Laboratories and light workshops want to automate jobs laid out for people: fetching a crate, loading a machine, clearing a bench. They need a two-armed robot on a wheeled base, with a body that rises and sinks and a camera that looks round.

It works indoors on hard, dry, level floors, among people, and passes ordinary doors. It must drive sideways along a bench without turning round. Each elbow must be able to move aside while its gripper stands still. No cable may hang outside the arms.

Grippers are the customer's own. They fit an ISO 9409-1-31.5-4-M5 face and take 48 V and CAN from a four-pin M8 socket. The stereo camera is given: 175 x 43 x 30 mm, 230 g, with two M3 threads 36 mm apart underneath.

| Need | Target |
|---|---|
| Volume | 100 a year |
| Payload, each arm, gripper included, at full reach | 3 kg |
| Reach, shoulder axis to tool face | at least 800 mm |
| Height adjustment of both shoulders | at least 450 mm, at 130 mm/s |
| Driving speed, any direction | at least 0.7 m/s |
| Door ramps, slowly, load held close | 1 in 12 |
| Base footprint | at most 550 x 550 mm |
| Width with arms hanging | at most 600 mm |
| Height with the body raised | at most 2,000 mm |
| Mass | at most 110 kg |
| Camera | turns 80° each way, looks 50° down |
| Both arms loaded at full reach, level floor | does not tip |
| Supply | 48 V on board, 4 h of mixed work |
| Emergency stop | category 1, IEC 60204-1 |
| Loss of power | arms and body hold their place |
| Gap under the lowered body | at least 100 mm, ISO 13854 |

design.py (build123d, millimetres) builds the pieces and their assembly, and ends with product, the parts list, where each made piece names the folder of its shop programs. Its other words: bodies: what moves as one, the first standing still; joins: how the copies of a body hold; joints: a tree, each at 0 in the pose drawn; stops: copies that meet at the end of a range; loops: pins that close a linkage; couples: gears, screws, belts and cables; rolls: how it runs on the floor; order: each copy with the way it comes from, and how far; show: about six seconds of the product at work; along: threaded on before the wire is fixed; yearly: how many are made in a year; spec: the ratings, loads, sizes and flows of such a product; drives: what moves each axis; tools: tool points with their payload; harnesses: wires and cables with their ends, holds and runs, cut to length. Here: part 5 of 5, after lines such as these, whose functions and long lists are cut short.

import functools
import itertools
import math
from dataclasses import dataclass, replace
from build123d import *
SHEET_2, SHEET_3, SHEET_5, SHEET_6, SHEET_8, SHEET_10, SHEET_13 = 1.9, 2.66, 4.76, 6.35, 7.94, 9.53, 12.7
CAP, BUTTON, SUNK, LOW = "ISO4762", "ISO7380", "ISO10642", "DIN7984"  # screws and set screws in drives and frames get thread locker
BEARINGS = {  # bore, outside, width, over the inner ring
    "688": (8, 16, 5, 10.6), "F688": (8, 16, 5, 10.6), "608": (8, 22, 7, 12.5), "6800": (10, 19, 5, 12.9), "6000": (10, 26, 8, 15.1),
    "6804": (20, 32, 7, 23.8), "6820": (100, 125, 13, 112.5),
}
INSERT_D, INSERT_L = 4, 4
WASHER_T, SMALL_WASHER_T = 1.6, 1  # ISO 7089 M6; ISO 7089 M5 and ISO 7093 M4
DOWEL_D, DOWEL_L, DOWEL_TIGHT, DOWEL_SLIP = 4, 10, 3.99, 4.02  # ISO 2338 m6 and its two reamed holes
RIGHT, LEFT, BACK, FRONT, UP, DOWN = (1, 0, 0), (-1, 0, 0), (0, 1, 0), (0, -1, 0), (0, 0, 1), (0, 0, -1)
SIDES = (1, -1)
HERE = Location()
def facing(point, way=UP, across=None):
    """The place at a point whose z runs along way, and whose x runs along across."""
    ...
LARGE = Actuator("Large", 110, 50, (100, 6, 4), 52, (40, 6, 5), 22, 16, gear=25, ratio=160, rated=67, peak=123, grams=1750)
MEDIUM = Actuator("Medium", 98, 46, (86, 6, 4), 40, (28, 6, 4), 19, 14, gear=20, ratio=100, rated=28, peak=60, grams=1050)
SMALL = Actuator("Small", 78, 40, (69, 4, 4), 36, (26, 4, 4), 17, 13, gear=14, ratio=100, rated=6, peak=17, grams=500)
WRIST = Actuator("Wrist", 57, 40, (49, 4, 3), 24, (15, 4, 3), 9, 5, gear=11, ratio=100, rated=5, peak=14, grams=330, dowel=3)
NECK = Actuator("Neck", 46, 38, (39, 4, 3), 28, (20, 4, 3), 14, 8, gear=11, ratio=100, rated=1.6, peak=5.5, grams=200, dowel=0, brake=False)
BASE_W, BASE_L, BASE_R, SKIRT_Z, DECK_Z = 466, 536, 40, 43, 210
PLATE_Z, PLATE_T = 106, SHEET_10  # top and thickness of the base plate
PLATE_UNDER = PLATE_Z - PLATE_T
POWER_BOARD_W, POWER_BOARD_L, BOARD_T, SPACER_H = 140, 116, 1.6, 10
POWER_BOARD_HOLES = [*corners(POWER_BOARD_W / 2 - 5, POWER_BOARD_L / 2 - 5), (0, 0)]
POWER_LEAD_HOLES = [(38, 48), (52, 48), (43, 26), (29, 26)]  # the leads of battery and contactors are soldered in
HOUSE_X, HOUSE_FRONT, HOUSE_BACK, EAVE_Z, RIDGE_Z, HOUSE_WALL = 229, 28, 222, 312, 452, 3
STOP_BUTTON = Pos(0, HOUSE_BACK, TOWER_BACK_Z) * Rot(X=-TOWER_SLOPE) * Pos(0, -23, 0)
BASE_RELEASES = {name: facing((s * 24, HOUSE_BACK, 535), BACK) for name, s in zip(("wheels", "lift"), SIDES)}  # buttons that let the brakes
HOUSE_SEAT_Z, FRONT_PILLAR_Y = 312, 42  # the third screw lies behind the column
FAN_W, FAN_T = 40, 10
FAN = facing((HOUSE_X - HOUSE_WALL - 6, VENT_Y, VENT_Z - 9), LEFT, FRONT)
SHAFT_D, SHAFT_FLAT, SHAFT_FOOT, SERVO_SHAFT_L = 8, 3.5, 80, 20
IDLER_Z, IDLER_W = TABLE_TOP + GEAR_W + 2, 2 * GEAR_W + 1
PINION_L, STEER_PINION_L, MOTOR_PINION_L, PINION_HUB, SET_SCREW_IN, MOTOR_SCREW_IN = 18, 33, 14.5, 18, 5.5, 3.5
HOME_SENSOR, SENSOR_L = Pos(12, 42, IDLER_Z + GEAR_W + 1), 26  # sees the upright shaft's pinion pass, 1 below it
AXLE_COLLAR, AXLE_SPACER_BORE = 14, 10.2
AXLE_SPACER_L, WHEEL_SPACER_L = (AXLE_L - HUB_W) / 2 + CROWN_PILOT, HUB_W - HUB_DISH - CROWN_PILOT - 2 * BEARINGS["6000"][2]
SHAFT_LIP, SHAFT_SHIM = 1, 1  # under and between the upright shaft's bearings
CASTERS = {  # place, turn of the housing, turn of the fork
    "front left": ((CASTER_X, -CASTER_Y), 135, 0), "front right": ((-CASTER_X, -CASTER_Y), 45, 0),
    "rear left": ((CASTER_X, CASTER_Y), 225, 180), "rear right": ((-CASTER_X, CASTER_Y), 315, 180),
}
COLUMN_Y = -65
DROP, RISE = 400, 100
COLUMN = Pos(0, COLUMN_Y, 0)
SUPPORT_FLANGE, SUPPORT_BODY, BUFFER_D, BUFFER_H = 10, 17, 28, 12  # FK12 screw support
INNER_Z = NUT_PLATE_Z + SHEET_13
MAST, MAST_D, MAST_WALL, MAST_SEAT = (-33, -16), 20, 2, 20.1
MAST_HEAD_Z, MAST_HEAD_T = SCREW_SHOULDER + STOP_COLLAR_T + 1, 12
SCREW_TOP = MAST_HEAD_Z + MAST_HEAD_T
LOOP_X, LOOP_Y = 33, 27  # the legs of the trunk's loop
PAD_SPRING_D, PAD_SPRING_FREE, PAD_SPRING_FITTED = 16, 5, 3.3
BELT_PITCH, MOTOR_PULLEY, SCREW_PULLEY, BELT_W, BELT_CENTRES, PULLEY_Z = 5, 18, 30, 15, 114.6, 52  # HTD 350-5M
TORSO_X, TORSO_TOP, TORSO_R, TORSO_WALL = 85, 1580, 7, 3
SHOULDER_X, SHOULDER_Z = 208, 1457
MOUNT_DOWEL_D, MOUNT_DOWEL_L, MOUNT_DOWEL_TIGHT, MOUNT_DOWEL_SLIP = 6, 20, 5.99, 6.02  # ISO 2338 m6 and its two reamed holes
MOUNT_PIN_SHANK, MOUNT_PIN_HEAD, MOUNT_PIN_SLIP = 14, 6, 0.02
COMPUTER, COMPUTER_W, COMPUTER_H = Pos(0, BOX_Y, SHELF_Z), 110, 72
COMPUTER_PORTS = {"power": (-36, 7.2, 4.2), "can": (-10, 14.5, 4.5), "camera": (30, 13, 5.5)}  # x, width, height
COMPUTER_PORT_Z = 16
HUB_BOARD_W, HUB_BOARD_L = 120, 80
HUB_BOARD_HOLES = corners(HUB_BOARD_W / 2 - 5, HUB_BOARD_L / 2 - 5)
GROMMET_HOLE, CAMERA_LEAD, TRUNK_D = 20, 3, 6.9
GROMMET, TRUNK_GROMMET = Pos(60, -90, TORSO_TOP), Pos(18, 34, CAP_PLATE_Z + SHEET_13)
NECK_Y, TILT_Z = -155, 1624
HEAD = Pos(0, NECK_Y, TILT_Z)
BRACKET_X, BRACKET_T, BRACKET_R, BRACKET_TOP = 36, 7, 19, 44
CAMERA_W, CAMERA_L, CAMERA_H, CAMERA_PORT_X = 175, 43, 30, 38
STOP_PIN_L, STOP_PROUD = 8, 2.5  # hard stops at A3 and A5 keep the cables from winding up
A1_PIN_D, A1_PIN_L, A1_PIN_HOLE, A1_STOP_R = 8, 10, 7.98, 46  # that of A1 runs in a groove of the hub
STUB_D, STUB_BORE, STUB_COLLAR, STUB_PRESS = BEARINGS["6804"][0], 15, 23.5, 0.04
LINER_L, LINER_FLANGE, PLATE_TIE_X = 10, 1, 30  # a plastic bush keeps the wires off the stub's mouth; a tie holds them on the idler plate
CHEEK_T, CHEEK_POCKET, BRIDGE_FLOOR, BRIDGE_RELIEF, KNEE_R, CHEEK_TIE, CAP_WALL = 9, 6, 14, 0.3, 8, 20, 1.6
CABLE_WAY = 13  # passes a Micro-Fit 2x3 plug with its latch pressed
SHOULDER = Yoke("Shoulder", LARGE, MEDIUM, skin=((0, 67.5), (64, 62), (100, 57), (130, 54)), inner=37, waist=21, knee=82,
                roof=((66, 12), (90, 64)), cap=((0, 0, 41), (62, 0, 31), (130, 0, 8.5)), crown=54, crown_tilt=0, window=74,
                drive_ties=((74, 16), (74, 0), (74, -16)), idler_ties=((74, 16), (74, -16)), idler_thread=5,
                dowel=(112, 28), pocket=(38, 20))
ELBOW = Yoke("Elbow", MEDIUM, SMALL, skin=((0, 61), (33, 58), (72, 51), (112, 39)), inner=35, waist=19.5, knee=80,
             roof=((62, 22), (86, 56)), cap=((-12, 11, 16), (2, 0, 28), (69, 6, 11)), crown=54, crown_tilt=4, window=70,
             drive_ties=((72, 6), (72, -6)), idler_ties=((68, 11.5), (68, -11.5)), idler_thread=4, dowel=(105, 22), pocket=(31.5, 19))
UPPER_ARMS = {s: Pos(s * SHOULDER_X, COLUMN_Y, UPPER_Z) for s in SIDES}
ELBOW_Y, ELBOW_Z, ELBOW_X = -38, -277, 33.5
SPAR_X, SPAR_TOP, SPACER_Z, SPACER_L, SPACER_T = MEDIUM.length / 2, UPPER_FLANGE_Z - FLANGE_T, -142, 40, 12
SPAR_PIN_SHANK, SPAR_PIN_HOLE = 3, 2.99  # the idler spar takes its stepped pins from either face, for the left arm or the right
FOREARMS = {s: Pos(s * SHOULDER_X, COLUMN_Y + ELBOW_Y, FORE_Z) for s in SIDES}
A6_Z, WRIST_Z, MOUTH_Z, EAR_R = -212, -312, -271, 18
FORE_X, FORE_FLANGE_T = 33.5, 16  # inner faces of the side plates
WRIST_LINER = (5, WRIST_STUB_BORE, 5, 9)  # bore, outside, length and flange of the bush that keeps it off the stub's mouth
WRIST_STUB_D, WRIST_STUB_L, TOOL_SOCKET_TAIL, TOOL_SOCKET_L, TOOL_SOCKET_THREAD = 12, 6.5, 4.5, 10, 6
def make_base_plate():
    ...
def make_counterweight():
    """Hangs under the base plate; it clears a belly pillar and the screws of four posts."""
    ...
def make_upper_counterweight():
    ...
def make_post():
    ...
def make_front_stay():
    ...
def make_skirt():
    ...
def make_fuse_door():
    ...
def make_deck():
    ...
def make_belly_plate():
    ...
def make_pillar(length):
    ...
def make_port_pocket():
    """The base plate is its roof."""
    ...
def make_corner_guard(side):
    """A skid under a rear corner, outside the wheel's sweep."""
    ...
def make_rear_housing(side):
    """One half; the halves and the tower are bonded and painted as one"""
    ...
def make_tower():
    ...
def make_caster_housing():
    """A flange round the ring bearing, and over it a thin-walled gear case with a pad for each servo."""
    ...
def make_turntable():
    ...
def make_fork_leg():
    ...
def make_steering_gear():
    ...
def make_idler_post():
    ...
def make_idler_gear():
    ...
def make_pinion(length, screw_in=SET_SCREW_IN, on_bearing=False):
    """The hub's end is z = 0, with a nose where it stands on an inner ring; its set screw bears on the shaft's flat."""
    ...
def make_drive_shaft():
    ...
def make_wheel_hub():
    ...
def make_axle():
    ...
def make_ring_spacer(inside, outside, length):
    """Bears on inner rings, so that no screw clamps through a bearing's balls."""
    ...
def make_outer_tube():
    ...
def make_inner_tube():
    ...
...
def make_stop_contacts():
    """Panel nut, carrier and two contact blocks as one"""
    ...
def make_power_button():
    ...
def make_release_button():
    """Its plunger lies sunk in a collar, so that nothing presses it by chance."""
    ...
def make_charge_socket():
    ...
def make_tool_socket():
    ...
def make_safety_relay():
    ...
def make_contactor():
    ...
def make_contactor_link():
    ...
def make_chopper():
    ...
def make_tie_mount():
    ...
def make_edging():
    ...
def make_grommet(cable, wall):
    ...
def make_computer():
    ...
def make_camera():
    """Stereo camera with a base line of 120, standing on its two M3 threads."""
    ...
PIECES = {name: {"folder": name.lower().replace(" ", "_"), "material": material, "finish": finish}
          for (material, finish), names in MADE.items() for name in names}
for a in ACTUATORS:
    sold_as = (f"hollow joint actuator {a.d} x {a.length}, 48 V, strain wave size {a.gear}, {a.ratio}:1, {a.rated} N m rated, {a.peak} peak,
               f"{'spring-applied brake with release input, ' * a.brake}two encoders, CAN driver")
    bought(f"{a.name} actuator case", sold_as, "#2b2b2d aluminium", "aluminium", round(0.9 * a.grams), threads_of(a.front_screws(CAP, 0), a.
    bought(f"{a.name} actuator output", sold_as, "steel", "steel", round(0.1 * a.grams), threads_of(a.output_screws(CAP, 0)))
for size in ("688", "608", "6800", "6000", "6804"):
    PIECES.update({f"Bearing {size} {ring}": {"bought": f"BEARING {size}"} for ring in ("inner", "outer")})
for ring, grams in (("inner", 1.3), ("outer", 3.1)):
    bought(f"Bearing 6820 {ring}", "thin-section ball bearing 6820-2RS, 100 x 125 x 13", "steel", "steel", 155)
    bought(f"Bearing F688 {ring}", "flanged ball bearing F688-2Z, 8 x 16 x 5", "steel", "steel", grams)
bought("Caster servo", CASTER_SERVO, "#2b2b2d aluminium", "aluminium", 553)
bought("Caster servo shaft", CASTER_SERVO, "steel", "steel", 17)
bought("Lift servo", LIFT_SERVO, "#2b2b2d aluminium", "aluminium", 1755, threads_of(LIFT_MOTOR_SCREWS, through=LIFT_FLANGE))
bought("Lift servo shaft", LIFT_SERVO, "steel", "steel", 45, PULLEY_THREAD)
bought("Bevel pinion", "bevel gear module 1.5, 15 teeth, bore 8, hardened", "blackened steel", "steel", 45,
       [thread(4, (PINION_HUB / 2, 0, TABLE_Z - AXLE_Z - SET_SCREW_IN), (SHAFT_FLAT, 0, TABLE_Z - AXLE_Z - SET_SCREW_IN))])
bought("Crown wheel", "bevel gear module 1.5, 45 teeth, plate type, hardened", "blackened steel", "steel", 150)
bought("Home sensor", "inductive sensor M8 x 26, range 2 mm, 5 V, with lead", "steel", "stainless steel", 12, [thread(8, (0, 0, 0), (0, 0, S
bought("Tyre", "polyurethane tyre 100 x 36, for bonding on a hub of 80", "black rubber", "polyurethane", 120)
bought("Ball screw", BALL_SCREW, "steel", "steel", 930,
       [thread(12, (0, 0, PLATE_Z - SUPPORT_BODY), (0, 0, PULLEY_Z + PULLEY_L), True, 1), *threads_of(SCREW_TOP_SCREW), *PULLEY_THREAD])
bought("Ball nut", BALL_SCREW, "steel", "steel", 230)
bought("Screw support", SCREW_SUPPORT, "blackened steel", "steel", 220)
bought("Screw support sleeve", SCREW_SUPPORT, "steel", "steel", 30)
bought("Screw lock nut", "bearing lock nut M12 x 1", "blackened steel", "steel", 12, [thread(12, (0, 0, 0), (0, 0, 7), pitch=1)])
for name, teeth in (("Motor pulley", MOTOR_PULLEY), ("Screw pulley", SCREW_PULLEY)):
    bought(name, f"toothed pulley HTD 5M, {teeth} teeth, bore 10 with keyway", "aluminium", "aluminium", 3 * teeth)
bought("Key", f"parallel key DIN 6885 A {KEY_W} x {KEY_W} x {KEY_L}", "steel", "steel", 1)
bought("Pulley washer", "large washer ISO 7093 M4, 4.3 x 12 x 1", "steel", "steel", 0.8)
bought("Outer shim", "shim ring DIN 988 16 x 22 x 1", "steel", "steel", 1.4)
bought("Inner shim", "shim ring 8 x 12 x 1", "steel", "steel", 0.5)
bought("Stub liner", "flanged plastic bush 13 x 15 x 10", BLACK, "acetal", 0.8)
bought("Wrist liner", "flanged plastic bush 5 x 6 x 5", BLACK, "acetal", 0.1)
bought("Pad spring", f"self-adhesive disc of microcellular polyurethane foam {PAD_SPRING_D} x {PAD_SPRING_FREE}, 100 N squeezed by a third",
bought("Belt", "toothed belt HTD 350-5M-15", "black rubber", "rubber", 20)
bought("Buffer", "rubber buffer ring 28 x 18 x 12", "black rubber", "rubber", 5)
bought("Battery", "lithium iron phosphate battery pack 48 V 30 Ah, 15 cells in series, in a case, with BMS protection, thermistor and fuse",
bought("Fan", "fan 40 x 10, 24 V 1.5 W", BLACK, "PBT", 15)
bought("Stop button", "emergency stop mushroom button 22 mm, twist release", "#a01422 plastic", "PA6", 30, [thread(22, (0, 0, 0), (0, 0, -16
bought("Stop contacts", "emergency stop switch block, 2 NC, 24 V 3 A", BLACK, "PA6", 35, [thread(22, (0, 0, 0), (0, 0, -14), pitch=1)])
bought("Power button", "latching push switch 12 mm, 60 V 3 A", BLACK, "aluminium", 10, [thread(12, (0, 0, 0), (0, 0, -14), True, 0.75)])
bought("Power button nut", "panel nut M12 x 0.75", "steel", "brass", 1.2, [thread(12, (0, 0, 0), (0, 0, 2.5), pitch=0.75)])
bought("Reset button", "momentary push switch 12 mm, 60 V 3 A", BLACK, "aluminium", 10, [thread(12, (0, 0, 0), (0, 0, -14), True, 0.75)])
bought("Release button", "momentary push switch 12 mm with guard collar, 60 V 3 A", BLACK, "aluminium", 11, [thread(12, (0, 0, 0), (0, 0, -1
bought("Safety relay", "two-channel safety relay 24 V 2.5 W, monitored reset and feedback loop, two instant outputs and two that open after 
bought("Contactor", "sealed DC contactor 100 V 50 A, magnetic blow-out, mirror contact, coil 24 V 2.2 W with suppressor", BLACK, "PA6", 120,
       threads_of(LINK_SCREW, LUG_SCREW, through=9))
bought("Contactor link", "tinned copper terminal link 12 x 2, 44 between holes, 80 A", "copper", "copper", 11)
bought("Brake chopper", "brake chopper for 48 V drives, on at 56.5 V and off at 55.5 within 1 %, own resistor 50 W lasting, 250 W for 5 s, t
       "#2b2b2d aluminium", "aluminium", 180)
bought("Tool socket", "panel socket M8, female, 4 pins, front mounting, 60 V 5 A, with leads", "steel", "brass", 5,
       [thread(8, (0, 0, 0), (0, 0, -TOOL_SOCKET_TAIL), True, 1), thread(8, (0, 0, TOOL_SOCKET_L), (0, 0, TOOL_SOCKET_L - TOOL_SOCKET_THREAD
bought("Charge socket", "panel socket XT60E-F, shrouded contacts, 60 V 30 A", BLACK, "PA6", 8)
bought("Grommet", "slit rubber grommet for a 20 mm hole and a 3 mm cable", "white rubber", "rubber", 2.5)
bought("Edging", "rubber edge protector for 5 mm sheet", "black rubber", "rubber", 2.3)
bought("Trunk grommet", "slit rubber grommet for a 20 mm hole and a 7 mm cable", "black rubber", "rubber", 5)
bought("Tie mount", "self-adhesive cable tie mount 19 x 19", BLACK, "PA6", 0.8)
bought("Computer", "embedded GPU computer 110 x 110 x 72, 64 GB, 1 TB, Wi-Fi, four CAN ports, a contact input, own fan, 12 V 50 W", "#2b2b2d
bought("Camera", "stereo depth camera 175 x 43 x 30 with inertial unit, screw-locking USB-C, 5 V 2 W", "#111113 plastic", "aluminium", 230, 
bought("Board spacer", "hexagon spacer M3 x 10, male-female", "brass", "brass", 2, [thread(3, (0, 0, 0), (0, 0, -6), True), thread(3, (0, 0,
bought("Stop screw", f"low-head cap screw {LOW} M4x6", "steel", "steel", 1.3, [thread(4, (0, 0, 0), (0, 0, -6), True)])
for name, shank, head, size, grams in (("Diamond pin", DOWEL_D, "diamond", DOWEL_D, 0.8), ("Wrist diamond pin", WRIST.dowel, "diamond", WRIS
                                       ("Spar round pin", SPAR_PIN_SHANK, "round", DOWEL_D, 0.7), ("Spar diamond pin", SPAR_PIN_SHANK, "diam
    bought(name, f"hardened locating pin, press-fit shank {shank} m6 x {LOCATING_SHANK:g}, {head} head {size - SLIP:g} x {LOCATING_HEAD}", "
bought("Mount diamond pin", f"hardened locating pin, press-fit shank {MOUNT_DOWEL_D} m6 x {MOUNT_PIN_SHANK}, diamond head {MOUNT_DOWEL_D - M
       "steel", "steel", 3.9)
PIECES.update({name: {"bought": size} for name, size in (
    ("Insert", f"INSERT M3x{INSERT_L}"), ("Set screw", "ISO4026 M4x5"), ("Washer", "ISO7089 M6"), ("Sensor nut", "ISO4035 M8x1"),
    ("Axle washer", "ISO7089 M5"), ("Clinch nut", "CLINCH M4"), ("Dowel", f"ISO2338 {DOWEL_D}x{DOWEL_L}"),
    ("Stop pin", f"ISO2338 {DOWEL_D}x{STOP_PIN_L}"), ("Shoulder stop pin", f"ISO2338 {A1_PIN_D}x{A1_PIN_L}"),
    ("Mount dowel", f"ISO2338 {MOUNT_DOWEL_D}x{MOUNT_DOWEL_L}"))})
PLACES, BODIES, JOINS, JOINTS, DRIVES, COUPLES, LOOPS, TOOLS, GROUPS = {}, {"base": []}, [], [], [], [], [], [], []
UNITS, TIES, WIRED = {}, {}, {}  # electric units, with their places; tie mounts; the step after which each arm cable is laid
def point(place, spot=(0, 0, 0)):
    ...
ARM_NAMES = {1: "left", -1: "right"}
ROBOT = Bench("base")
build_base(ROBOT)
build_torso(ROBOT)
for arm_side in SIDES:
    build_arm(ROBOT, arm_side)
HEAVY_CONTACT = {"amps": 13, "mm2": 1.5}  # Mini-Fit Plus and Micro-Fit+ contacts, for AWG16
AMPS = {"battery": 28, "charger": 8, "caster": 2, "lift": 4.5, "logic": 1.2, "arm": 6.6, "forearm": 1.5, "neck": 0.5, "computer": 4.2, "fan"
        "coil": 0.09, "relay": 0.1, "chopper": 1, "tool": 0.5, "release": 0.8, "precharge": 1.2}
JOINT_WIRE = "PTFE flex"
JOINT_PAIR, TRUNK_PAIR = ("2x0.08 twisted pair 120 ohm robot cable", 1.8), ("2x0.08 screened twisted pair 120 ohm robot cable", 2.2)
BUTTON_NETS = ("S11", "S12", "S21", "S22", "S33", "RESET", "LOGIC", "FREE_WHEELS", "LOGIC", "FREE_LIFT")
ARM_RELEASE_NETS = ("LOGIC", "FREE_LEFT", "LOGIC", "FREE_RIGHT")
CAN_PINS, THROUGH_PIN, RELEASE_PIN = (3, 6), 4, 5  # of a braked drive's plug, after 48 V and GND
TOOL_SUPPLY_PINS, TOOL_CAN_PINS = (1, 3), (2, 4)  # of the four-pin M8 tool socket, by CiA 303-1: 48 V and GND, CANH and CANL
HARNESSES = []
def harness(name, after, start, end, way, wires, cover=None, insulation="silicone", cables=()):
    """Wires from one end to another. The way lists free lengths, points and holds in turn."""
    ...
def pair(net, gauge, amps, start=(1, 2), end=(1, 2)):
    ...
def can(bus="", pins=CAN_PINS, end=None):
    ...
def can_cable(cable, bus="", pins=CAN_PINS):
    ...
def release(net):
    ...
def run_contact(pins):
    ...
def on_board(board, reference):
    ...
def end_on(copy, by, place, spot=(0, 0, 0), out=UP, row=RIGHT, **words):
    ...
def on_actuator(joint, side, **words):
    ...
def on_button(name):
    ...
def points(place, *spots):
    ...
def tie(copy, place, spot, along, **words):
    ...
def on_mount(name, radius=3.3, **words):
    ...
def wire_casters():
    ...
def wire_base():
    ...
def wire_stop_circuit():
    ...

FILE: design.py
def wire_housing():
    """Buttons and fan share a plug pair above the deck, so that the rear housing comes off."""
    colours = ("red", "white", "orange", "grey", "blue", "violet", "brown", "yellow", "brown", "green", "red", "black")
    amps = lambda net: AMPS["release" if net in BUTTON_NETS[6:] else "fan"]
    wires = lambda *ends: [[net, pin, f"plug.{k}", f"AWG24 {colour} silicone", amps(net)] for k, (net, pin, colour) in enumerate(
        zip((*BUTTON_NETS, "+24V", "GND"), [f"{end}.{n + 1}" for end, count in ends for n in range(count)], colours), 1)]
    plug = lambda out, other: {"by": "Micro-Fit 2x6", "at": [182, 66, 238], "out": list(out), "row": list(RIGHT), "mates": f"{other} loom.plug"}
    HARNESSES.append({
        "name": "deck loom", "after": "Power board-1", "wires": wires(("stop", len(BUTTON_NETS)), ("fan", 2)),
        "ends": {"stop": on_board("Power", "J4"), "fan": on_board("Power", "J5"), "plug": plug(DOWN, "housing")},
        "holds": {"fork": {"at": [150, 50, 168], "along": list(UP)}},
        "runs": [["stop", 43, "fork"], ["fan", 56, "fork"], {"via": ["fork", 80, "plug"], "cover": "braid"}]})
    HARNESSES.append({
        "name": "housing loom", "after": "@tower 1", "wires": wires(("stop", 4), ("reset", 2), ("wheels", 2), ("lift", 2), ("fan", 2)),
        "ends": {"stop": end_on("Stop contacts-1", "lead", STOP_BUTTON, (0, 0, -HOUSE_WALL - 38), DOWN, pitch=4),
                 "reset": on_button("reset"), **{name: on_button(f"{name} release") for name in BASE_RELEASES},
                 "fan": end_on("Fan-1", "lead", FAN, (FAN_W / 2, 0, FAN_T / 2), RIGHT, UP, pitch=1.4), "plug": plug(UP, "deck")},
        "holds": {"fork": {"at": [186, 62, 272], "along": list(UP)}, "wall": on_mount("housing"), "tower": on_mount("stop")},
        "runs": [["plug", 30, "fork", 85, [200, 80, 296], "fan"], ["tower", 90, [24, 165, 506], "reset"],
                 ["tower", 98, [34, 166, 524], "wheels"], ["tower", 125, [16, 150, 520], [-18, 172, 534], "lift"],
                 {"via": ["fork", 65, "wall", 275, [100, 54, 352], [40, 130, 420], "tower", 110, "stop"], "cover": "twisted"}]})


def wire_torso():
    x, y = MAST
    top, bight = SCREW_TOP, INNER_Z + RISE / 2 + 21
    harness("trunk", "@shelf 1", {**on_board("Power", "J8"), "after": "Power board-1", **HEAVY_CONTACT},
            {**on_board("Hub", "J1"), "fitted_in_place": True, **HEAVY_CONTACT},
            [220, [70, 14, 165], [36, 18, 140], [22, 16, 94], on_mount("trunk", after="Power board-1"),
             871, [-70, -28, 79], [-54, -74, 69], *points(COLUMN, (x, y, 100), (x, y, top), (x, 5, top + 23)),
             tie("Mast head-1", COLUMN, (-LOOP_X - 1, LOOP_Y, top - MAST_HEAD_T / 2), DOWN, after="@mast head 1"),
             925, *points(COLUMN, (-23, LOOP_Y, bight + 10), (0, LOOP_Y, bight), (23, LOOP_Y, bight + 10), (LOOP_X, LOOP_Y, bight + 60), (LOOP_X, LOOP_Y, 1200)),
             {"by": "Trunk grommet-1", "at": point(COLUMN * TRUNK_GROMMET, (0, 0, -SHEET_13 / 2)), "along": list(UP)}, 200, [30, -10, 1440], [40, 65, 1448]],
            pair("48V_LEFT", 16, AMPS["arm"]) + pair("48V_RIGHT", 16, AMPS["arm"] + AMPS["neck"], (6, 7), (6, 7))
            + pair("LOGIC", 22, AMPS["logic"], (3, 8), (3, 8)) + run_contact((5, 10)), "braid", JOINT_WIRE, can_cable(TRUNK_PAIR, pins=(4, 9)))
    HARNESSES.append({
        "name": "arm release", "after": "Hub board-1", "ends": {"a": on_board("Hub", "J8"), **{arm: on_button(f"{arm} release") for arm in ARM_NAMES.values()}},
        "holds": {"fork": {"at": [36, 118, 1468], "along": list(DOWN)}},
        "runs": [["a", 36, "fork"], ["fork", 85, [34, 108, 1436], [48, 124, 1440], "left"], ["fork", 140, [10, 106, 1436], [-42, 120, 1444], "right"]],
        "wires": [[net, f"a.{k + 1}", f"{ARM_NAMES[SIDES[k // 2]]}.{k % 2 + 1}", f"AWG24 {('brown', 'violet')[k % 2]} silicone", AMPS["release"]]
                  for k, net in enumerate(ARM_RELEASE_NETS)]})
    port = lambda name, by: end_on("Computer-1", by, COMPUTER, (COMPUTER_PORTS[name][0], -COMPUTER_W / 2, COMPUTER_PORT_Z), FRONT)
    harness("computer", "Hub board-1", on_board("Hub", "J5"), port("power", "Micro-Fit 2x1"),
            [200, [-48, 95, 1470], [-50, 30, 1475], [-40, 8, 1525]], pair("+12V", 20, AMPS["computer"]), "twisted")
    harness("computer CAN", "Hub board-1", on_board("Hub", "J6"), port("can", "JST GH 10"), [120, [-18, 40, 1486], [-12, 10, 1520]],
            [wire for k, bus in enumerate(("", "_LEFT", "_RIGHT", "_NECK")) for wire in can(bus, (2 * k + 1, 2 * k + 2))] + run_contact((9, 10)),
            "twisted", "PTFE")  # 0.87 across: GH contacts take 1.0 at most
    wires, bus = pair("48V_NECK", 26, AMPS["neck"]), ("_NECK", (3, 4))
    harness("head pan", "Hub board-1", on_board("Hub", "J4"), on_actuator("head pan", -1), [210, [2, 40, 1476], [5, -50, 1520], on_mount("neck"), 43],
            wires + can(*bus), "twisted")
    # Plugged on the bench and threaded up without its upper housing; the loop under the shelf lets the tilt actuator be plugged in the hand.
    harness("head tilt", "Neck-1", on_actuator("head pan", 1, after=UNITS["head pan"][0]), on_actuator("head tilt", 1, fitted_in_place=True),
            [65, *points(HEAD, (-6, 12, -98), (-14, 26, -111)), on_mount("neck loop", after=UNITS["head pan"][0]),
             210, *points(HEAD, (24, 28, -124), (16, 12, -146), (1, 1, -130), (0, 0, -74), (0, 0, -28))],
            wires, insulation=JOINT_WIRE, cables=can_cable(JOINT_PAIR, *bus))
    HARNESSES.append({
        "name": "camera", "after": "@head 1", "cables": [{"kind": "USB robot cable", "d": CAMERA_LEAD, "from": "a", "to": "b", "amps": 0.5}],
        "ends": {"a": port("camera", "USB-C"), "b": end_on("Camera-1", "USB-C", HEAD, (CAMERA_PORT_X, CAMERA_L / 2, BRACKET_TOP + CAMERA_H / 2), BACK)},
        "holds": {"lid": {"by": "Grommet-1", "at": point(GROMMET, (0, 0, -TORSO_WALL / 2)), "along": list(UP)}},
        "runs": [["a", 130, [52, -62, 1550], "lid", 310, *points(HEAD, (80, 80, 5), (112, 118, 42), (66, 100, 60)), "b"]]})


def through_yoke(yoke, frame, cheek, lengths):
    """Out of the hollow pivot, down the idler cheek under its cap, and through the bridge into the next actuator."""
    z = -yoke.inner - 5.2
    return [lengths[0], *points(frame, (-1, 0, -yoke.drive.length / 2 - 8), (4, 0, -yoke.seat), (16, 0, -yoke.seat - 2.5), (34, 0, z)),
            tie(cheek, frame, (yoke.window - CHEEK_TIE, 0, z), RIGHT),
            lengths[1], *points(frame, (yoke.window, 0, 6 - yoke.inner), (yoke.window + 6, 0, -8), (yoke.length - 12, 0, 0), (yoke.length + 22, 0, 0))]


def wire_arm(side):
    arm, number = ARM_NAMES[side], SIDES.index(side) + 1
    centre = (side * SHOULDER_X, COLUMN_Y, SHOULDER_Z)
    axis, upper, fore = Pos(0, COLUMN_Y, SHOULDER_Z), UPPER_ARMS[side], FOREARMS[side]
    sided = lambda frame, *spots: points(frame, *[(side * x, y, z) for x, y, z in spots])
    chain = (  # joint, the socket that is fed, gauge, way
        ("shoulder pitch", 1, 16, [195, *sided(HERE, (44, 45, 1466), (64, -10, 1462), (74, -70, 1462))]),
        ("shoulder roll", 1, 16, [95 - 5 * side, *sided(axis, (66, -18, -18), (54, -11, -48)), on_mount(f"shoulder {side}", after="@torso frame 1"),
                                  240, *sided(axis, (9, -7, -34), (30, 0, -4), (92, 0, 0), (130, 4, 0), (160, 18, 0)),
                                  tie(f"Shoulder idler plate-{number}", Pos(*centre), (-side * PLATE_TIE_X, LARGE.length / 2 - 2, 0), (side, 0, 0),
                                      after=f"Shoulder idler plate-{number}"),
                                  71, *sided(axis, (SHOULDER_X, 22, -11 * side))]),
        ("upper arm yaw", 1, 16, through_yoke(SHOULDER, facing(centre, FRONT, DOWN), f"Shoulder idler cheek-{number}", (120, 185))),
        ("elbow", 1, 16, [195, *points(upper, (-18, -3, -56), (6, SPACER_L / 2 + 4, SPACER_Z)), on_mount(f"spar {side}"),
                          165, *sided(upper, (6, 18, -232), (17, 0, -255))]),
        ("forearm yaw", 1, 22, through_yoke(ELBOW, upper * facing((0, ELBOW_Y, ELBOW_Z), (-side, 0, 0), DOWN), f"Elbow idler cheek-{number}", (105, 152))),
        ("wrist pitch", side, 22, [108 - 3 * side, *points(fore, (-9, -5, -58)), on_mount(f"brace {side}"), 112]),
        ("wrist roll", 1, 22, [165, *sided(fore, (-24, 6, -168), (-5, 14, -158)), tie(f"Forearm idler spar-{number}", fore, (side * (FORE_X - 2.5), 31, A6_Z + 10), DOWN),
                               150, *sided(fore, (16, 22, -250), (2, 15, -285))]),
    )
    start, bus = on_board("Hub", f"J{number + 1}"), f"_{arm.upper()}"
    for joint, socket, gauge, way in chain:
        name = f"{arm} {joint}"
        early = {"after": UNITS[name][0]}  # plugged while the actuator's back is still open
        if gauge == 16:
            contact, wires = HEAVY_CONTACT, [*pair(f"48V{bus}", gauge, AMPS["arm"]), (f"48V_FORE{bus}", THROUGH_PIN, THROUGH_PIN, 22, "orange", AMPS["forearm"])]
        else:
            contact, wires = {}, pair(f"48V_FORE{bus}", gauge, AMPS["forearm"], (THROUGH_PIN if joint == "forearm yaw" else 1, 2))
        end = on_actuator(name, socket, **contact, **(early if joint in ("upper arm yaw", "forearm yaw", "wrist roll") else {}))
        harness(name, WIRED[name], {**start, **contact}, end, way, wires + release(f"FREE{bus}"), insulation=JOINT_WIRE, cables=can_cable(JOINT_PAIR, bus))
        start = on_actuator(name, -socket, **early)
    (socket, place, _), wrist = UNITS[f"{arm} tool"], fore * Pos(Z=WRIST_Z)
    harness(f"{arm} tool", WIRED[f"{arm} tool"], {**start, "fitted_in_place": True}, end_on(socket, "lead", place, (0, 0, -TOOL_SOCKET_TAIL), DOWN, pitch=1.3),
            [66, *points(wrist, (11, 16, 8), (4, 16, 15), (-1, 19, 5), (0, 28, 0))],
            pair(f"48V_FORE{bus}", 22, AMPS["tool"], end=TOOL_SUPPLY_PINS) + can(bus, end=TOOL_CAN_PINS), "twisted", JOINT_WIRE)


wire_casters()
wire_base()
wire_stop_circuit()
wire_housing()
wire_torso()
for arm_side in SIDES:
    wire_arm(arm_side)


def copies(name, piece):
    return [place * piece for place in PLACES[name]]


if __name__ == "__main__":
    assembly = Compound(children=[
        *copies("Base plate", make_base_plate()),  # Base plate
        *copies("Tie mount", make_tie_mount()),  # Tie mount
        *copies("Mast", make_mast()),  # Mast
        *copies("Screw support", make_screw_support()),  # Screw support
        *copies("Screw support sleeve", make_ring(17, 12, PLATE_Z - SUPPORT_BODY - 1, PLATE_Z + SUPPORT_FLANGE)),  # Screw support sleeve
        *copies("Buffer", make_buffer()),  # Buffer
        *copies("Ball screw", make_ball_screw()),  # Ball screw
        *copies("Ball nut", make_ball_nut()),  # Ball nut
        *copies("Nut plate", make_nut_plate()),  # Nut plate
        *copies("Screw lock nut", make_lock_nut(12, 19, 7)),  # Screw lock nut
        *copies("Lift servo", make_lift_servo()),  # Lift servo
        *copies("Lift servo shaft", make_pulley_shaft(PLATE_Z + 25)),  # Lift servo shaft
        *copies("Washer", make_ring(12, 6.4, 0, WASHER_T)),  # Washer
        *copies("Motor pulley", make_pulley(MOTOR_PULLEY)),  # Motor pulley
        *copies("Set screw", make_set_screw()),  # Set screw
        *copies("Screw pulley", make_pulley(SCREW_PULLEY)),  # Screw pulley
        *copies("Belt", make_belt()),  # Belt
        *copies("Key", make_key()),  # Key
        *copies("Pulley washer", make_ring(12, 4.3, 0, SMALL_WASHER_T)),  # Pulley washer
        *copies("Stop collar", make_stop_collar()),  # Stop collar
        *copies("Mast head", make_mast_head()),  # Mast head
        *copies("Bearing 6800 outer", make_bearing_ring("6800", inner=False)),  # Bearing 6800 outer
        *copies("Bearing 6800 inner", make_bearing_ring("6800", inner=True)),  # Bearing 6800 inner
        *copies("Inner tube", make_inner_tube()),  # Inner tube

        *copies("Guide pad", make_guide_pad(floating=False)),  # Guide pad
        *copies("Pad spring", make_ring(PAD_SPRING_D, 0, 0, PAD_SPRING_FREE)),  # Pad spring
        *copies("Floating pad", make_guide_pad(floating=True)),  # Floating pad
        *copies("Outer tube", make_outer_tube()),  # Outer tube
        *copies("Turntable", make_turntable()),  # Turntable
        *copies("Bearing 6820 outer", make_bearing_ring("6820", inner=False)),  # Bearing 6820 outer
        *copies("Bearing 6820 inner", make_bearing_ring("6820", inner=True)),  # Bearing 6820 inner
        *copies("Idler post", make_idler_post()),  # Idler post
        *copies("Bearing 608 outer", make_bearing_ring("608", inner=False)),  # Bearing 608 outer
        *copies("Bearing 608 inner", make_bearing_ring("608", inner=True)),  # Bearing 608 inner
        *copies("Outer shim", make_ring(21.9, 16.1, 0, SHAFT_SHIM)),  # Outer shim
        *copies("Inner shim", make_ring(12, 8.1, 0, SHAFT_SHIM)),  # Inner shim
        *copies("Steering gear", make_steering_gear()),  # Steering gear
        *copies("Drive shaft", make_drive_shaft()),  # Drive shaft
        *copies("Drive pinion", make_pinion(PINION_L, on_bearing=True)),  # Drive pinion
        *copies("Bevel pinion", make_bevel_pinion()),  # Bevel pinion
        *copies("Fork leg", make_fork_leg()),  # Fork leg
        *copies("Wheel hub", make_wheel_hub()),  # Wheel hub
        *copies("Tyre", make_tyre()),  # Tyre
        *copies("Bearing 6000 outer", make_bearing_ring("6000", inner=False)),  # Bearing 6000 outer
        *copies("Bearing 6000 inner", make_bearing_ring("6000", inner=True)),  # Bearing 6000 inner
        *copies("Crown wheel", make_crown_wheel()),  # Crown wheel
        *copies("Axle", make_axle()),  # Axle
        *copies("Axle spacer", make_ring_spacer(AXLE_SPACER_BORE, AXLE_COLLAR, AXLE_SPACER_L)),  # Axle spacer
        *copies("Wheel spacer", make_ring_spacer(AXLE_SPACER_BORE, AXLE_COLLAR, WHEEL_SPACER_L)),  # Wheel spacer
        *copies("Axle washer", make_ring(10, 5.3, 0, SMALL_WASHER_T)),  # Axle washer
        *copies("Dowel", make_ring(DOWEL_D, 0, 0, DOWEL_L)),  # Dowel
        *copies("Idler gear", make_idler_gear()),  # Idler gear
        *copies("Bearing 688 outer", make_bearing_ring("688", inner=False)),  # Bearing 688 outer
        *copies("Bearing 688 inner", make_bearing_ring("688", inner=True)),  # Bearing 688 inner
        *copies("Idler spacer", make_ring_spacer(8.2, 11, IDLER_W - 2 * BEARINGS["688"][2])),  # Idler spacer
        *copies("Caster housing", make_caster_housing()),  # Caster housing
        *copies("Home sensor", make_ring(8, 0, 0, SENSOR_L)),  # Home sensor
        *copies("Sensor nut", make_lock_nut(8, 13, 4)),  # Sensor nut
        *copies("Caster servo", make_caster_servo()),  # Caster servo
        *copies("Caster servo shaft", make_servo_shaft(SHAFT_D, SHAFT_FLAT, SERVO_SHAFT_L)),  # Caster servo shaft
        *copies("Steering pinion", make_pinion(STEER_PINION_L)),  # Steering pinion
        *copies("Motor pinion", make_pinion(MOTOR_PINION_L, MOTOR_SCREW_IN)),  # Motor pinion
        *copies("Post", make_post()),  # Post
        *copies("Front stay", make_front_stay()),  # Front stay
        *copies("Port pocket", make_port_pocket()),  # Port pocket
        *copies("Insert", make_ring(INSERT_D, 3, -INSERT_L, 0)),  # Insert
        *copies("Charge socket", make_charge_socket()),  # Charge socket
        *copies("Corner guard left", make_corner_guard(1)),  # Corner guard left
        *copies("Corner guard right", make_corner_guard(-1)),  # Corner guard right
        *copies("Belly pillar", make_pillar(PLATE_UNDER - SKIRT_Z)),  # Belly pillar
        *copies("Upper counterweight", make_upper_counterweight()),  # Upper counterweight
        *copies("Counterweight", make_counterweight()),  # Counterweight
        *copies("Safety relay", make_safety_relay()),  # Safety relay
        *copies("Brake chopper", make_chopper()),  # Brake chopper
        *copies("Contactor", make_contactor()),  # Contactor
        *copies("Contactor link", make_contactor_link()),  # Contactor link
        *copies("Board spacer", make_board_spacer()),  # Board spacer
        *copies("Power board", make_board(POWER_BOARD_W, POWER_BOARD_L, POWER_BOARD_HOLES, POWER_LEAD_HOLES)),  # Power board
        *copies("Skirt", make_skirt()),  # Skirt
        *copies("Clinch nut", make_clinch_nut()),  # Clinch nut
        *copies("Fuse door", make_fuse_door()),  # Fuse door
        *copies("Power button", make_power_button()),  # Power button
        *copies("Power button nut", make_lock_nut(12, 14, 2.5)),  # Power button nut
        *copies("Deck", make_deck()),  # Deck
        *copies("Edging", make_edging()),  # Edging
        *copies("Housing pillar", make_pillar(HOUSE_SEAT_Z - DECK_Z)),  # Housing pillar
        *copies("Battery", make_battery()),  # Battery
        *copies("Rear housing left", make_rear_housing(1)),  # Rear housing left
        *copies("Fan", make_fan()),  # Fan
        *copies("Rear housing right", make_rear_housing(-1)),  # Rear housing right
        *copies("Tower", make_tower()),  # Tower
        *copies("Stop contacts", make_stop_contacts()),  # Stop contacts
        *copies("Stop button", make_stop_button()),  # Stop button
        *copies("Reset button", make_power_button()),  # Reset button
        *copies("Release button", make_release_button()),  # Release button
        *copies("Belly plate", make_belly_plate()),  # Belly plate
        *copies("Cap plate", make_cap_plate()),  # Cap plate
        *copies("Trunk grommet", make_grommet(TRUNK_D, SHEET_13)),  # Trunk grommet
        *copies("Mount dowel", make_ring(MOUNT_DOWEL_D, 0, 0, MOUNT_DOWEL_L)),  # Mount dowel
        *copies("Mount diamond pin", make_locating_pin(MOUNT_DOWEL_D, MOUNT_DOWEL_D, True, MOUNT_PIN_SHANK, MOUNT_PIN_HEAD, MOUNT_PIN_SLIP)),  # Mount diamond pin
        *copies("Side frame", make_side_frame()),  # Side frame
        *copies("Shoulder ring", make_shoulder_ring()),  # Shoulder ring
        *copies("Shoulder stop pin", make_ring(A1_PIN_D, 0, 0, A1_PIN_L)),  # Shoulder stop pin
        *copies("Large actuator case", make_actuator_case(LARGE)),  # Large actuator case
        *copies("Large actuator output", make_actuator_output(LARGE)),  # Large actuator output
        *copies("Arm mount", make_arm_mount()),  # Arm mount
        *copies("Waist", make_waist()),  # Waist
        *copies("Sleeve", make_sleeve()),  # Sleeve
        *copies("Hatch", make_hatch()),  # Hatch
        *copies("Shelf", make_shelf()),  # Shelf
        *copies("Neck actuator case", make_actuator_case(NECK)),  # Neck actuator case
        *copies("Neck actuator output", make_actuator_output(NECK)),  # Neck actuator output
        *copies("Computer", make_computer()),  # Computer
        *copies("Hub board", make_board(HUB_BOARD_W, HUB_BOARD_L, HUB_BOARD_HOLES)),  # Hub board
        *copies("Chest", make_chest()),  # Chest
        *copies("Torso lid", make_torso_lid()),  # Torso lid
        *copies("Neck collar", make_neck_collar()),  # Neck collar
        *copies("Top box", make_top_box()),  # Top box
        *copies("Grommet", make_grommet(CAMERA_LEAD, TORSO_WALL)),  # Grommet
        *copies("Neck", make_neck()),  # Neck
        *copies("Tilt stub", make_tilt_stub()),  # Tilt stub
        *copies("Neck hood", make_neck_hood()),  # Neck hood
        *copies("Head bracket", make_head_bracket()),  # Head bracket
        *copies("Camera", make_camera()),  # Camera
        *copies("Back cover", make_back_cover()),  # Back cover
        *copies("Shoulder hub", make_shoulder_hub()),  # Shoulder hub
        *copies("Diamond pin", make_locating_pin(DOWEL_D, DOWEL_D, diamond=True)),  # Diamond pin
        *copies("Shoulder drive plate", make_shoulder_plate(1)),  # Shoulder drive plate
        *copies("Shoulder idler plate", make_shoulder_plate(-1)),  # Shoulder idler plate
        *copies("Pivot stub", make_pivot_stub()),  # Pivot stub
        *copies("Stub liner", make_liner(CABLE_WAY, STUB_BORE, LINER_L, STUB_D - 1)),  # Stub liner
        *copies("Shoulder cover", make_shoulder_cover()),  # Shoulder cover
        *copies("Medium actuator case", make_actuator_case(MEDIUM)),  # Medium actuator case
        *copies("Medium actuator output", make_actuator_output(MEDIUM)),  # Medium actuator output
        *copies("Stop screw", make_screw(LOW, 4, 6)),  # Stop screw
        *copies("Shoulder bridge", make_bridge(SHOULDER)),  # Shoulder bridge
        *copies("Stop pin", make_ring(DOWEL_D, 0, 0, STOP_PIN_L)),  # Stop pin
        *copies("Upper arm flange", make_upper_arm_flange()),  # Upper arm flange
        *copies("Upper arm drive spar", make_upper_arm_spar(driven=True)),  # Upper arm drive spar
        *copies("Spar spacer", make_spar_spacer()),  # Spar spacer
        *copies("Upper arm idler spar", make_upper_arm_spar(driven=False)),  # Upper arm idler spar
        *copies("Spar round pin", make_locating_pin(SPAR_PIN_SHANK, DOWEL_D, diamond=False)),  # Spar round pin
        *copies("Spar diamond pin", make_locating_pin(SPAR_PIN_SHANK, DOWEL_D, diamond=True)),  # Spar diamond pin
        *copies("Small actuator case", make_actuator_case(SMALL)),  # Small actuator case
        *copies("Small actuator output", make_actuator_output(SMALL)),  # Small actuator output
        *copies("Elbow bridge", make_bridge(ELBOW)),  # Elbow bridge
        *copies("Forearm flange", make_forearm_flange()),  # Forearm flange
        *copies("Forearm drive spar", make_forearm_spar(driven=True)),  # Forearm drive spar
        *copies("Forearm brace", make_forearm_brace()),  # Forearm brace
        *copies("Bearing F688 outer", make_flanged_ring()),  # Bearing F688 outer
        *copies("Bearing F688 inner", make_bearing_ring("F688", inner=True)),  # Bearing F688 inner
        *copies("Wrist crank", make_wrist_crank()),  # Wrist crank
        *copies("Wrist drum", make_wrist_drum()),  # Wrist drum
        *copies("Wrist actuator case", make_actuator_case(WRIST)),  # Wrist actuator case
        *copies("Wrist actuator output", make_actuator_output(WRIST)),  # Wrist actuator output
        *copies("Wrist back", make_wrist_back()),  # Wrist back
        *copies("Wrist stub", make_wrist_stub()),  # Wrist stub
        *copies("Wrist liner", make_liner(*WRIST_LINER)),  # Wrist liner
        *copies("Wrist hub", make_wrist_hub()),  # Wrist hub
        *copies("Tool link", make_tool_link(driven=True)),  # Tool link
        *copies("Rear tool link", make_tool_link(driven=False)),  # Rear tool link
        *copies("Wrist cap", make_wrist_cap()),  # Wrist cap
        *copies("Tool plate", make_tool_plate()),  # Tool plate
        *copies("Tool socket", make_tool_socket()),  # Tool socket
        *copies("Wrist diamond pin", make_locating_pin(WRIST.dowel, WRIST.dowel, diamond=True)),  # Wrist diamond pin
        *copies("Wrist rod", make_wrist_rod()),  # Wrist rod
        *copies("Rod pin", make_rod_pin()),  # Rod pin
        *copies("Forearm idler spar", make_forearm_spar(driven=False)),  # Forearm idler spar
        *copies("Elbow drive cheek", make_cheek(ELBOW, 1, capped=False)),  # Elbow drive cheek
        *copies("Elbow idler cheek", make_cheek(ELBOW, -1)),  # Elbow idler cheek
        *copies("Bearing 6804 outer", make_bearing_ring("6804", inner=False)),  # Bearing 6804 outer
        *copies("Bearing 6804 inner", make_bearing_ring("6804", inner=True)),  # Bearing 6804 inner
        *copies("Elbow cap", make_cap(ELBOW)),  # Elbow cap
        *copies("Shoulder drive cheek", make_cheek(SHOULDER, 1)),  # Shoulder drive cheek
        *copies("Shoulder idler cheek", make_cheek(SHOULDER, -1)),  # Shoulder idler cheek
        *copies("Shoulder cap", make_cap(SHOULDER)),  # Shoulder cap
        *copies("Upper arm back shell", make_upper_arm_shell(1)),  # Upper arm back shell
        *copies("Upper arm front shell", make_upper_arm_shell(-1)),  # Upper arm front shell
        *copies("Forearm shell", make_forearm_shell()),  # Forearm shell
        *copies("Button screw M3x6", make_screw(BUTTON, 3, 6)),  # Button screw M3x6
        *copies("Button screw M3x12", make_screw(BUTTON, 3, 12)),  # Button screw M3x12
        *copies("Button screw M3x22", make_screw(BUTTON, 3, 22)),  # Button screw M3x22
        *copies("Button screw M4x8", make_screw(BUTTON, 4, 8)),  # Button screw M4x8
        *copies("Button screw M4x10", make_screw(BUTTON, 4, 10)),  # Button screw M4x10
        *copies("Button screw M5x8", make_screw(BUTTON, 5, 8)),  # Button screw M5x8
        *copies("Button screw M5x10", make_screw(BUTTON, 5, 10)),  # Button screw M5x10
        *copies("Button screw M5x12", make_screw(BUTTON, 5, 12)),  # Button screw M5x12
        *copies("Button screw M5x14", make_screw(BUTTON, 5, 14)),  # Button screw M5x14
        *copies("Button screw M6x16", make_screw(BUTTON, 6, 16)),  # Button screw M6x16
        *copies("Cap screw M3x6", make_screw(CAP, 3, 6)),  # Cap screw M3x6
        *copies("Cap screw M3x8", make_screw(CAP, 3, 8)),  # Cap screw M3x8
        *copies("Cap screw M3x12", make_screw(CAP, 3, 12)),  # Cap screw M3x12
        *copies("Cap screw M3x14", make_screw(CAP, 3, 14)),  # Cap screw M3x14
        *copies("Cap screw M3x16", make_screw(CAP, 3, 16)),  # Cap screw M3x16
        *copies("Cap screw M3x18", make_screw(CAP, 3, 18)),  # Cap screw M3x18
        *copies("Cap screw M3x25", make_screw(CAP, 3, 25)),  # Cap screw M3x25
        *copies("Cap screw M4x8", make_screw(CAP, 4, 8)),  # Cap screw M4x8
        *copies("Cap screw M4x10", make_screw(CAP, 4, 10)),  # Cap screw M4x10
        *copies("Cap screw M4x12", make_screw(CAP, 4, 12)),  # Cap screw M4x12
        *copies("Cap screw M4x14", make_screw(CAP, 4, 14)),  # Cap screw M4x14
        *copies("Cap screw M4x16", make_screw(CAP, 4, 16)),  # Cap screw M4x16
        *copies("Cap screw M4x18", make_screw(CAP, 4, 18)),  # Cap screw M4x18
        *copies("Cap screw M4x20", make_screw(CAP, 4, 20)),  # Cap screw M4x20
        *copies("Cap screw M4x22", make_screw(CAP, 4, 22)),  # Cap screw M4x22
        *copies("Cap screw M4x25", make_screw(CAP, 4, 25)),  # Cap screw M4x25
        *copies("Cap screw M5x12", make_screw(CAP, 5, 12)),  # Cap screw M5x12
        *copies("Cap screw M5x18", make_screw(CAP, 5, 18)),  # Cap screw M5x18
        *copies("Cap screw M5x20", make_screw(CAP, 5, 20)),  # Cap screw M5x20
        *copies("Cap screw M6x12", make_screw(CAP, 6, 12)),  # Cap screw M6x12
        *copies("Cap screw M6x18", make_screw(CAP, 6, 18)),  # Cap screw M6x18
        *copies("Cap screw M6x20", make_screw(CAP, 6, 20)),  # Cap screw M6x20
        *copies("Cap screw M6x22", make_screw(CAP, 6, 22)),  # Cap screw M6x22
        *copies("Cap screw M8x22", make_screw(CAP, 8, 22)),  # Cap screw M8x22
        *copies("Countersunk screw M3x5", make_screw(SUNK, 3, 5)),  # Countersunk screw M3x5
        *copies("Countersunk screw M3x6", make_screw(SUNK, 3, 6)),  # Countersunk screw M3x6
        *copies("Countersunk screw M3x8", make_screw(SUNK, 3, 8)),  # Countersunk screw M3x8
        *copies("Countersunk screw M3x10", make_screw(SUNK, 3, 10)),  # Countersunk screw M3x10
        *copies("Countersunk screw M3x12", make_screw(SUNK, 3, 12)),  # Countersunk screw M3x12
        *copies("Countersunk screw M3x14", make_screw(SUNK, 3, 14)),  # Countersunk screw M3x14
        *copies("Countersunk screw M4x10", make_screw(SUNK, 4, 10)),  # Countersunk screw M4x10
        *copies("Countersunk screw M4x12", make_screw(SUNK, 4, 12)),  # Countersunk screw M4x12
        *copies("Countersunk screw M4x16", make_screw(SUNK, 4, 16)),  # Countersunk screw M4x16
        *copies("Countersunk screw M5x12", make_screw(SUNK, 5, 12)),  # Countersunk screw M5x12
        *copies("Countersunk screw M5x18", make_screw(SUNK, 5, 18)),  # Countersunk screw M5x18
        *copies("Countersunk screw M5x20", make_screw(SUNK, 5, 20)),  # Countersunk screw M5x20
        *copies("Countersunk screw M5x25", make_screw(SUNK, 5, 25)),  # Countersunk screw M5x25
    ])


def from_the_base(body="base"):
    """The joints in the order of their tree."""
    return [j for joint in JOINTS if joint["on"] == body for j in (joint, *from_the_base(joint["moves"]))]


def both_arms(**angles):
    return {f"{arm} {joint.replace('_', ' ')}": angle for arm in ARM_NAMES.values() for joint, angle in angles.items()}


def crossed_casters():
    return {f"{name} steer": math.copysign(45, -x * y) for name, ((x, y), _, _) in CASTERS.items()}


product = {
    "name": "Dual-arm mobile manipulator",
    "yearly": 100,
    "pieces": PIECES,
    "bodies": BODIES,
    "joins": JOINS,
    "joints": from_the_base(),
    "stops": [{"joint": "lift", "at": -DROP, "between": ["Nut plate-1", "Buffer-1"]}, {"joint": "lift", "at": RISE, "between": ["Ball nut-1", "Buffer-2"]}],
    "loops": LOOPS,
    "couples": COUPLES,
    "drives": DRIVES,
    "tools": TOOLS,
    "rolls": {"along": list(FRONT), "wheels": [[f"{name} wheel", f"Tyre-{k}"] for k, name in enumerate(CASTERS, 1)]},
    "harnesses": HARNESSES,
    "order": ROBOT.steps,
    # Against tipping: carrying 2 x 3 kg on level forearms, it stands on at least 9 degrees however the casters trail. With both arms level and
    # loaded, the centre of mass lies 82 behind trailing front tyres (6 degrees, 87 N m), and 110 behind them when they are turned outward, as they
    # stand here (9 degrees, 117 N m); speeding up the arms may take 30 N m of that. Full reach with a load is for level floors.
    # Losing power at 0.8 m/s, it stops upright within 0.35 m when carrying and in about 0.5 m at full reach; carrying down 1 in 12 at 0.3 m/s,
    # within 0.3 m. With loaded arms stretched, the controller holds the base to 0.3 m/s.
    "show": [
        {"move": {"roll": 400, "head pan": 45, **both_arms(shoulder_pitch=25, shoulder_roll=20, elbow=-110)}, "seconds": 1.5},
        {"move": {"lift": -220, "head pan": 0, "head tilt": 35,
                  **both_arms(shoulder_pitch=-25, shoulder_roll=25, upper_arm_yaw=-10, elbow=-50, forearm_yaw=30, wrist_pitch=-20, wrist_roll=-40)}, "seconds": 1.6},
        {"move": both_arms(shoulder_roll=10, upper_arm_yaw=-15, forearm_yaw=0, wrist_roll=-85), "seconds": 0.8},
        {"move": {"lift": RISE, "head tilt": 0, "head pan": -45, **both_arms(shoulder_pitch=-55, elbow=-45, wrist_pitch=10)}, "seconds": 2.2},
        {"move": {"lift": 0, "head pan": 0, **both_arms(shoulder_pitch=0, shoulder_roll=0, upper_arm_yaw=0, elbow=0, forearm_yaw=0, wrist_pitch=0, wrist_roll=0)},
         "seconds": 1.5},
        {"move": crossed_casters(), "seconds": 0.4},
    ],
    "spec": {"grams": 102000, "size": [None, BASE_L, TILT_Z + BRACKET_TOP + CAMERA_H], "volts": 48},
}
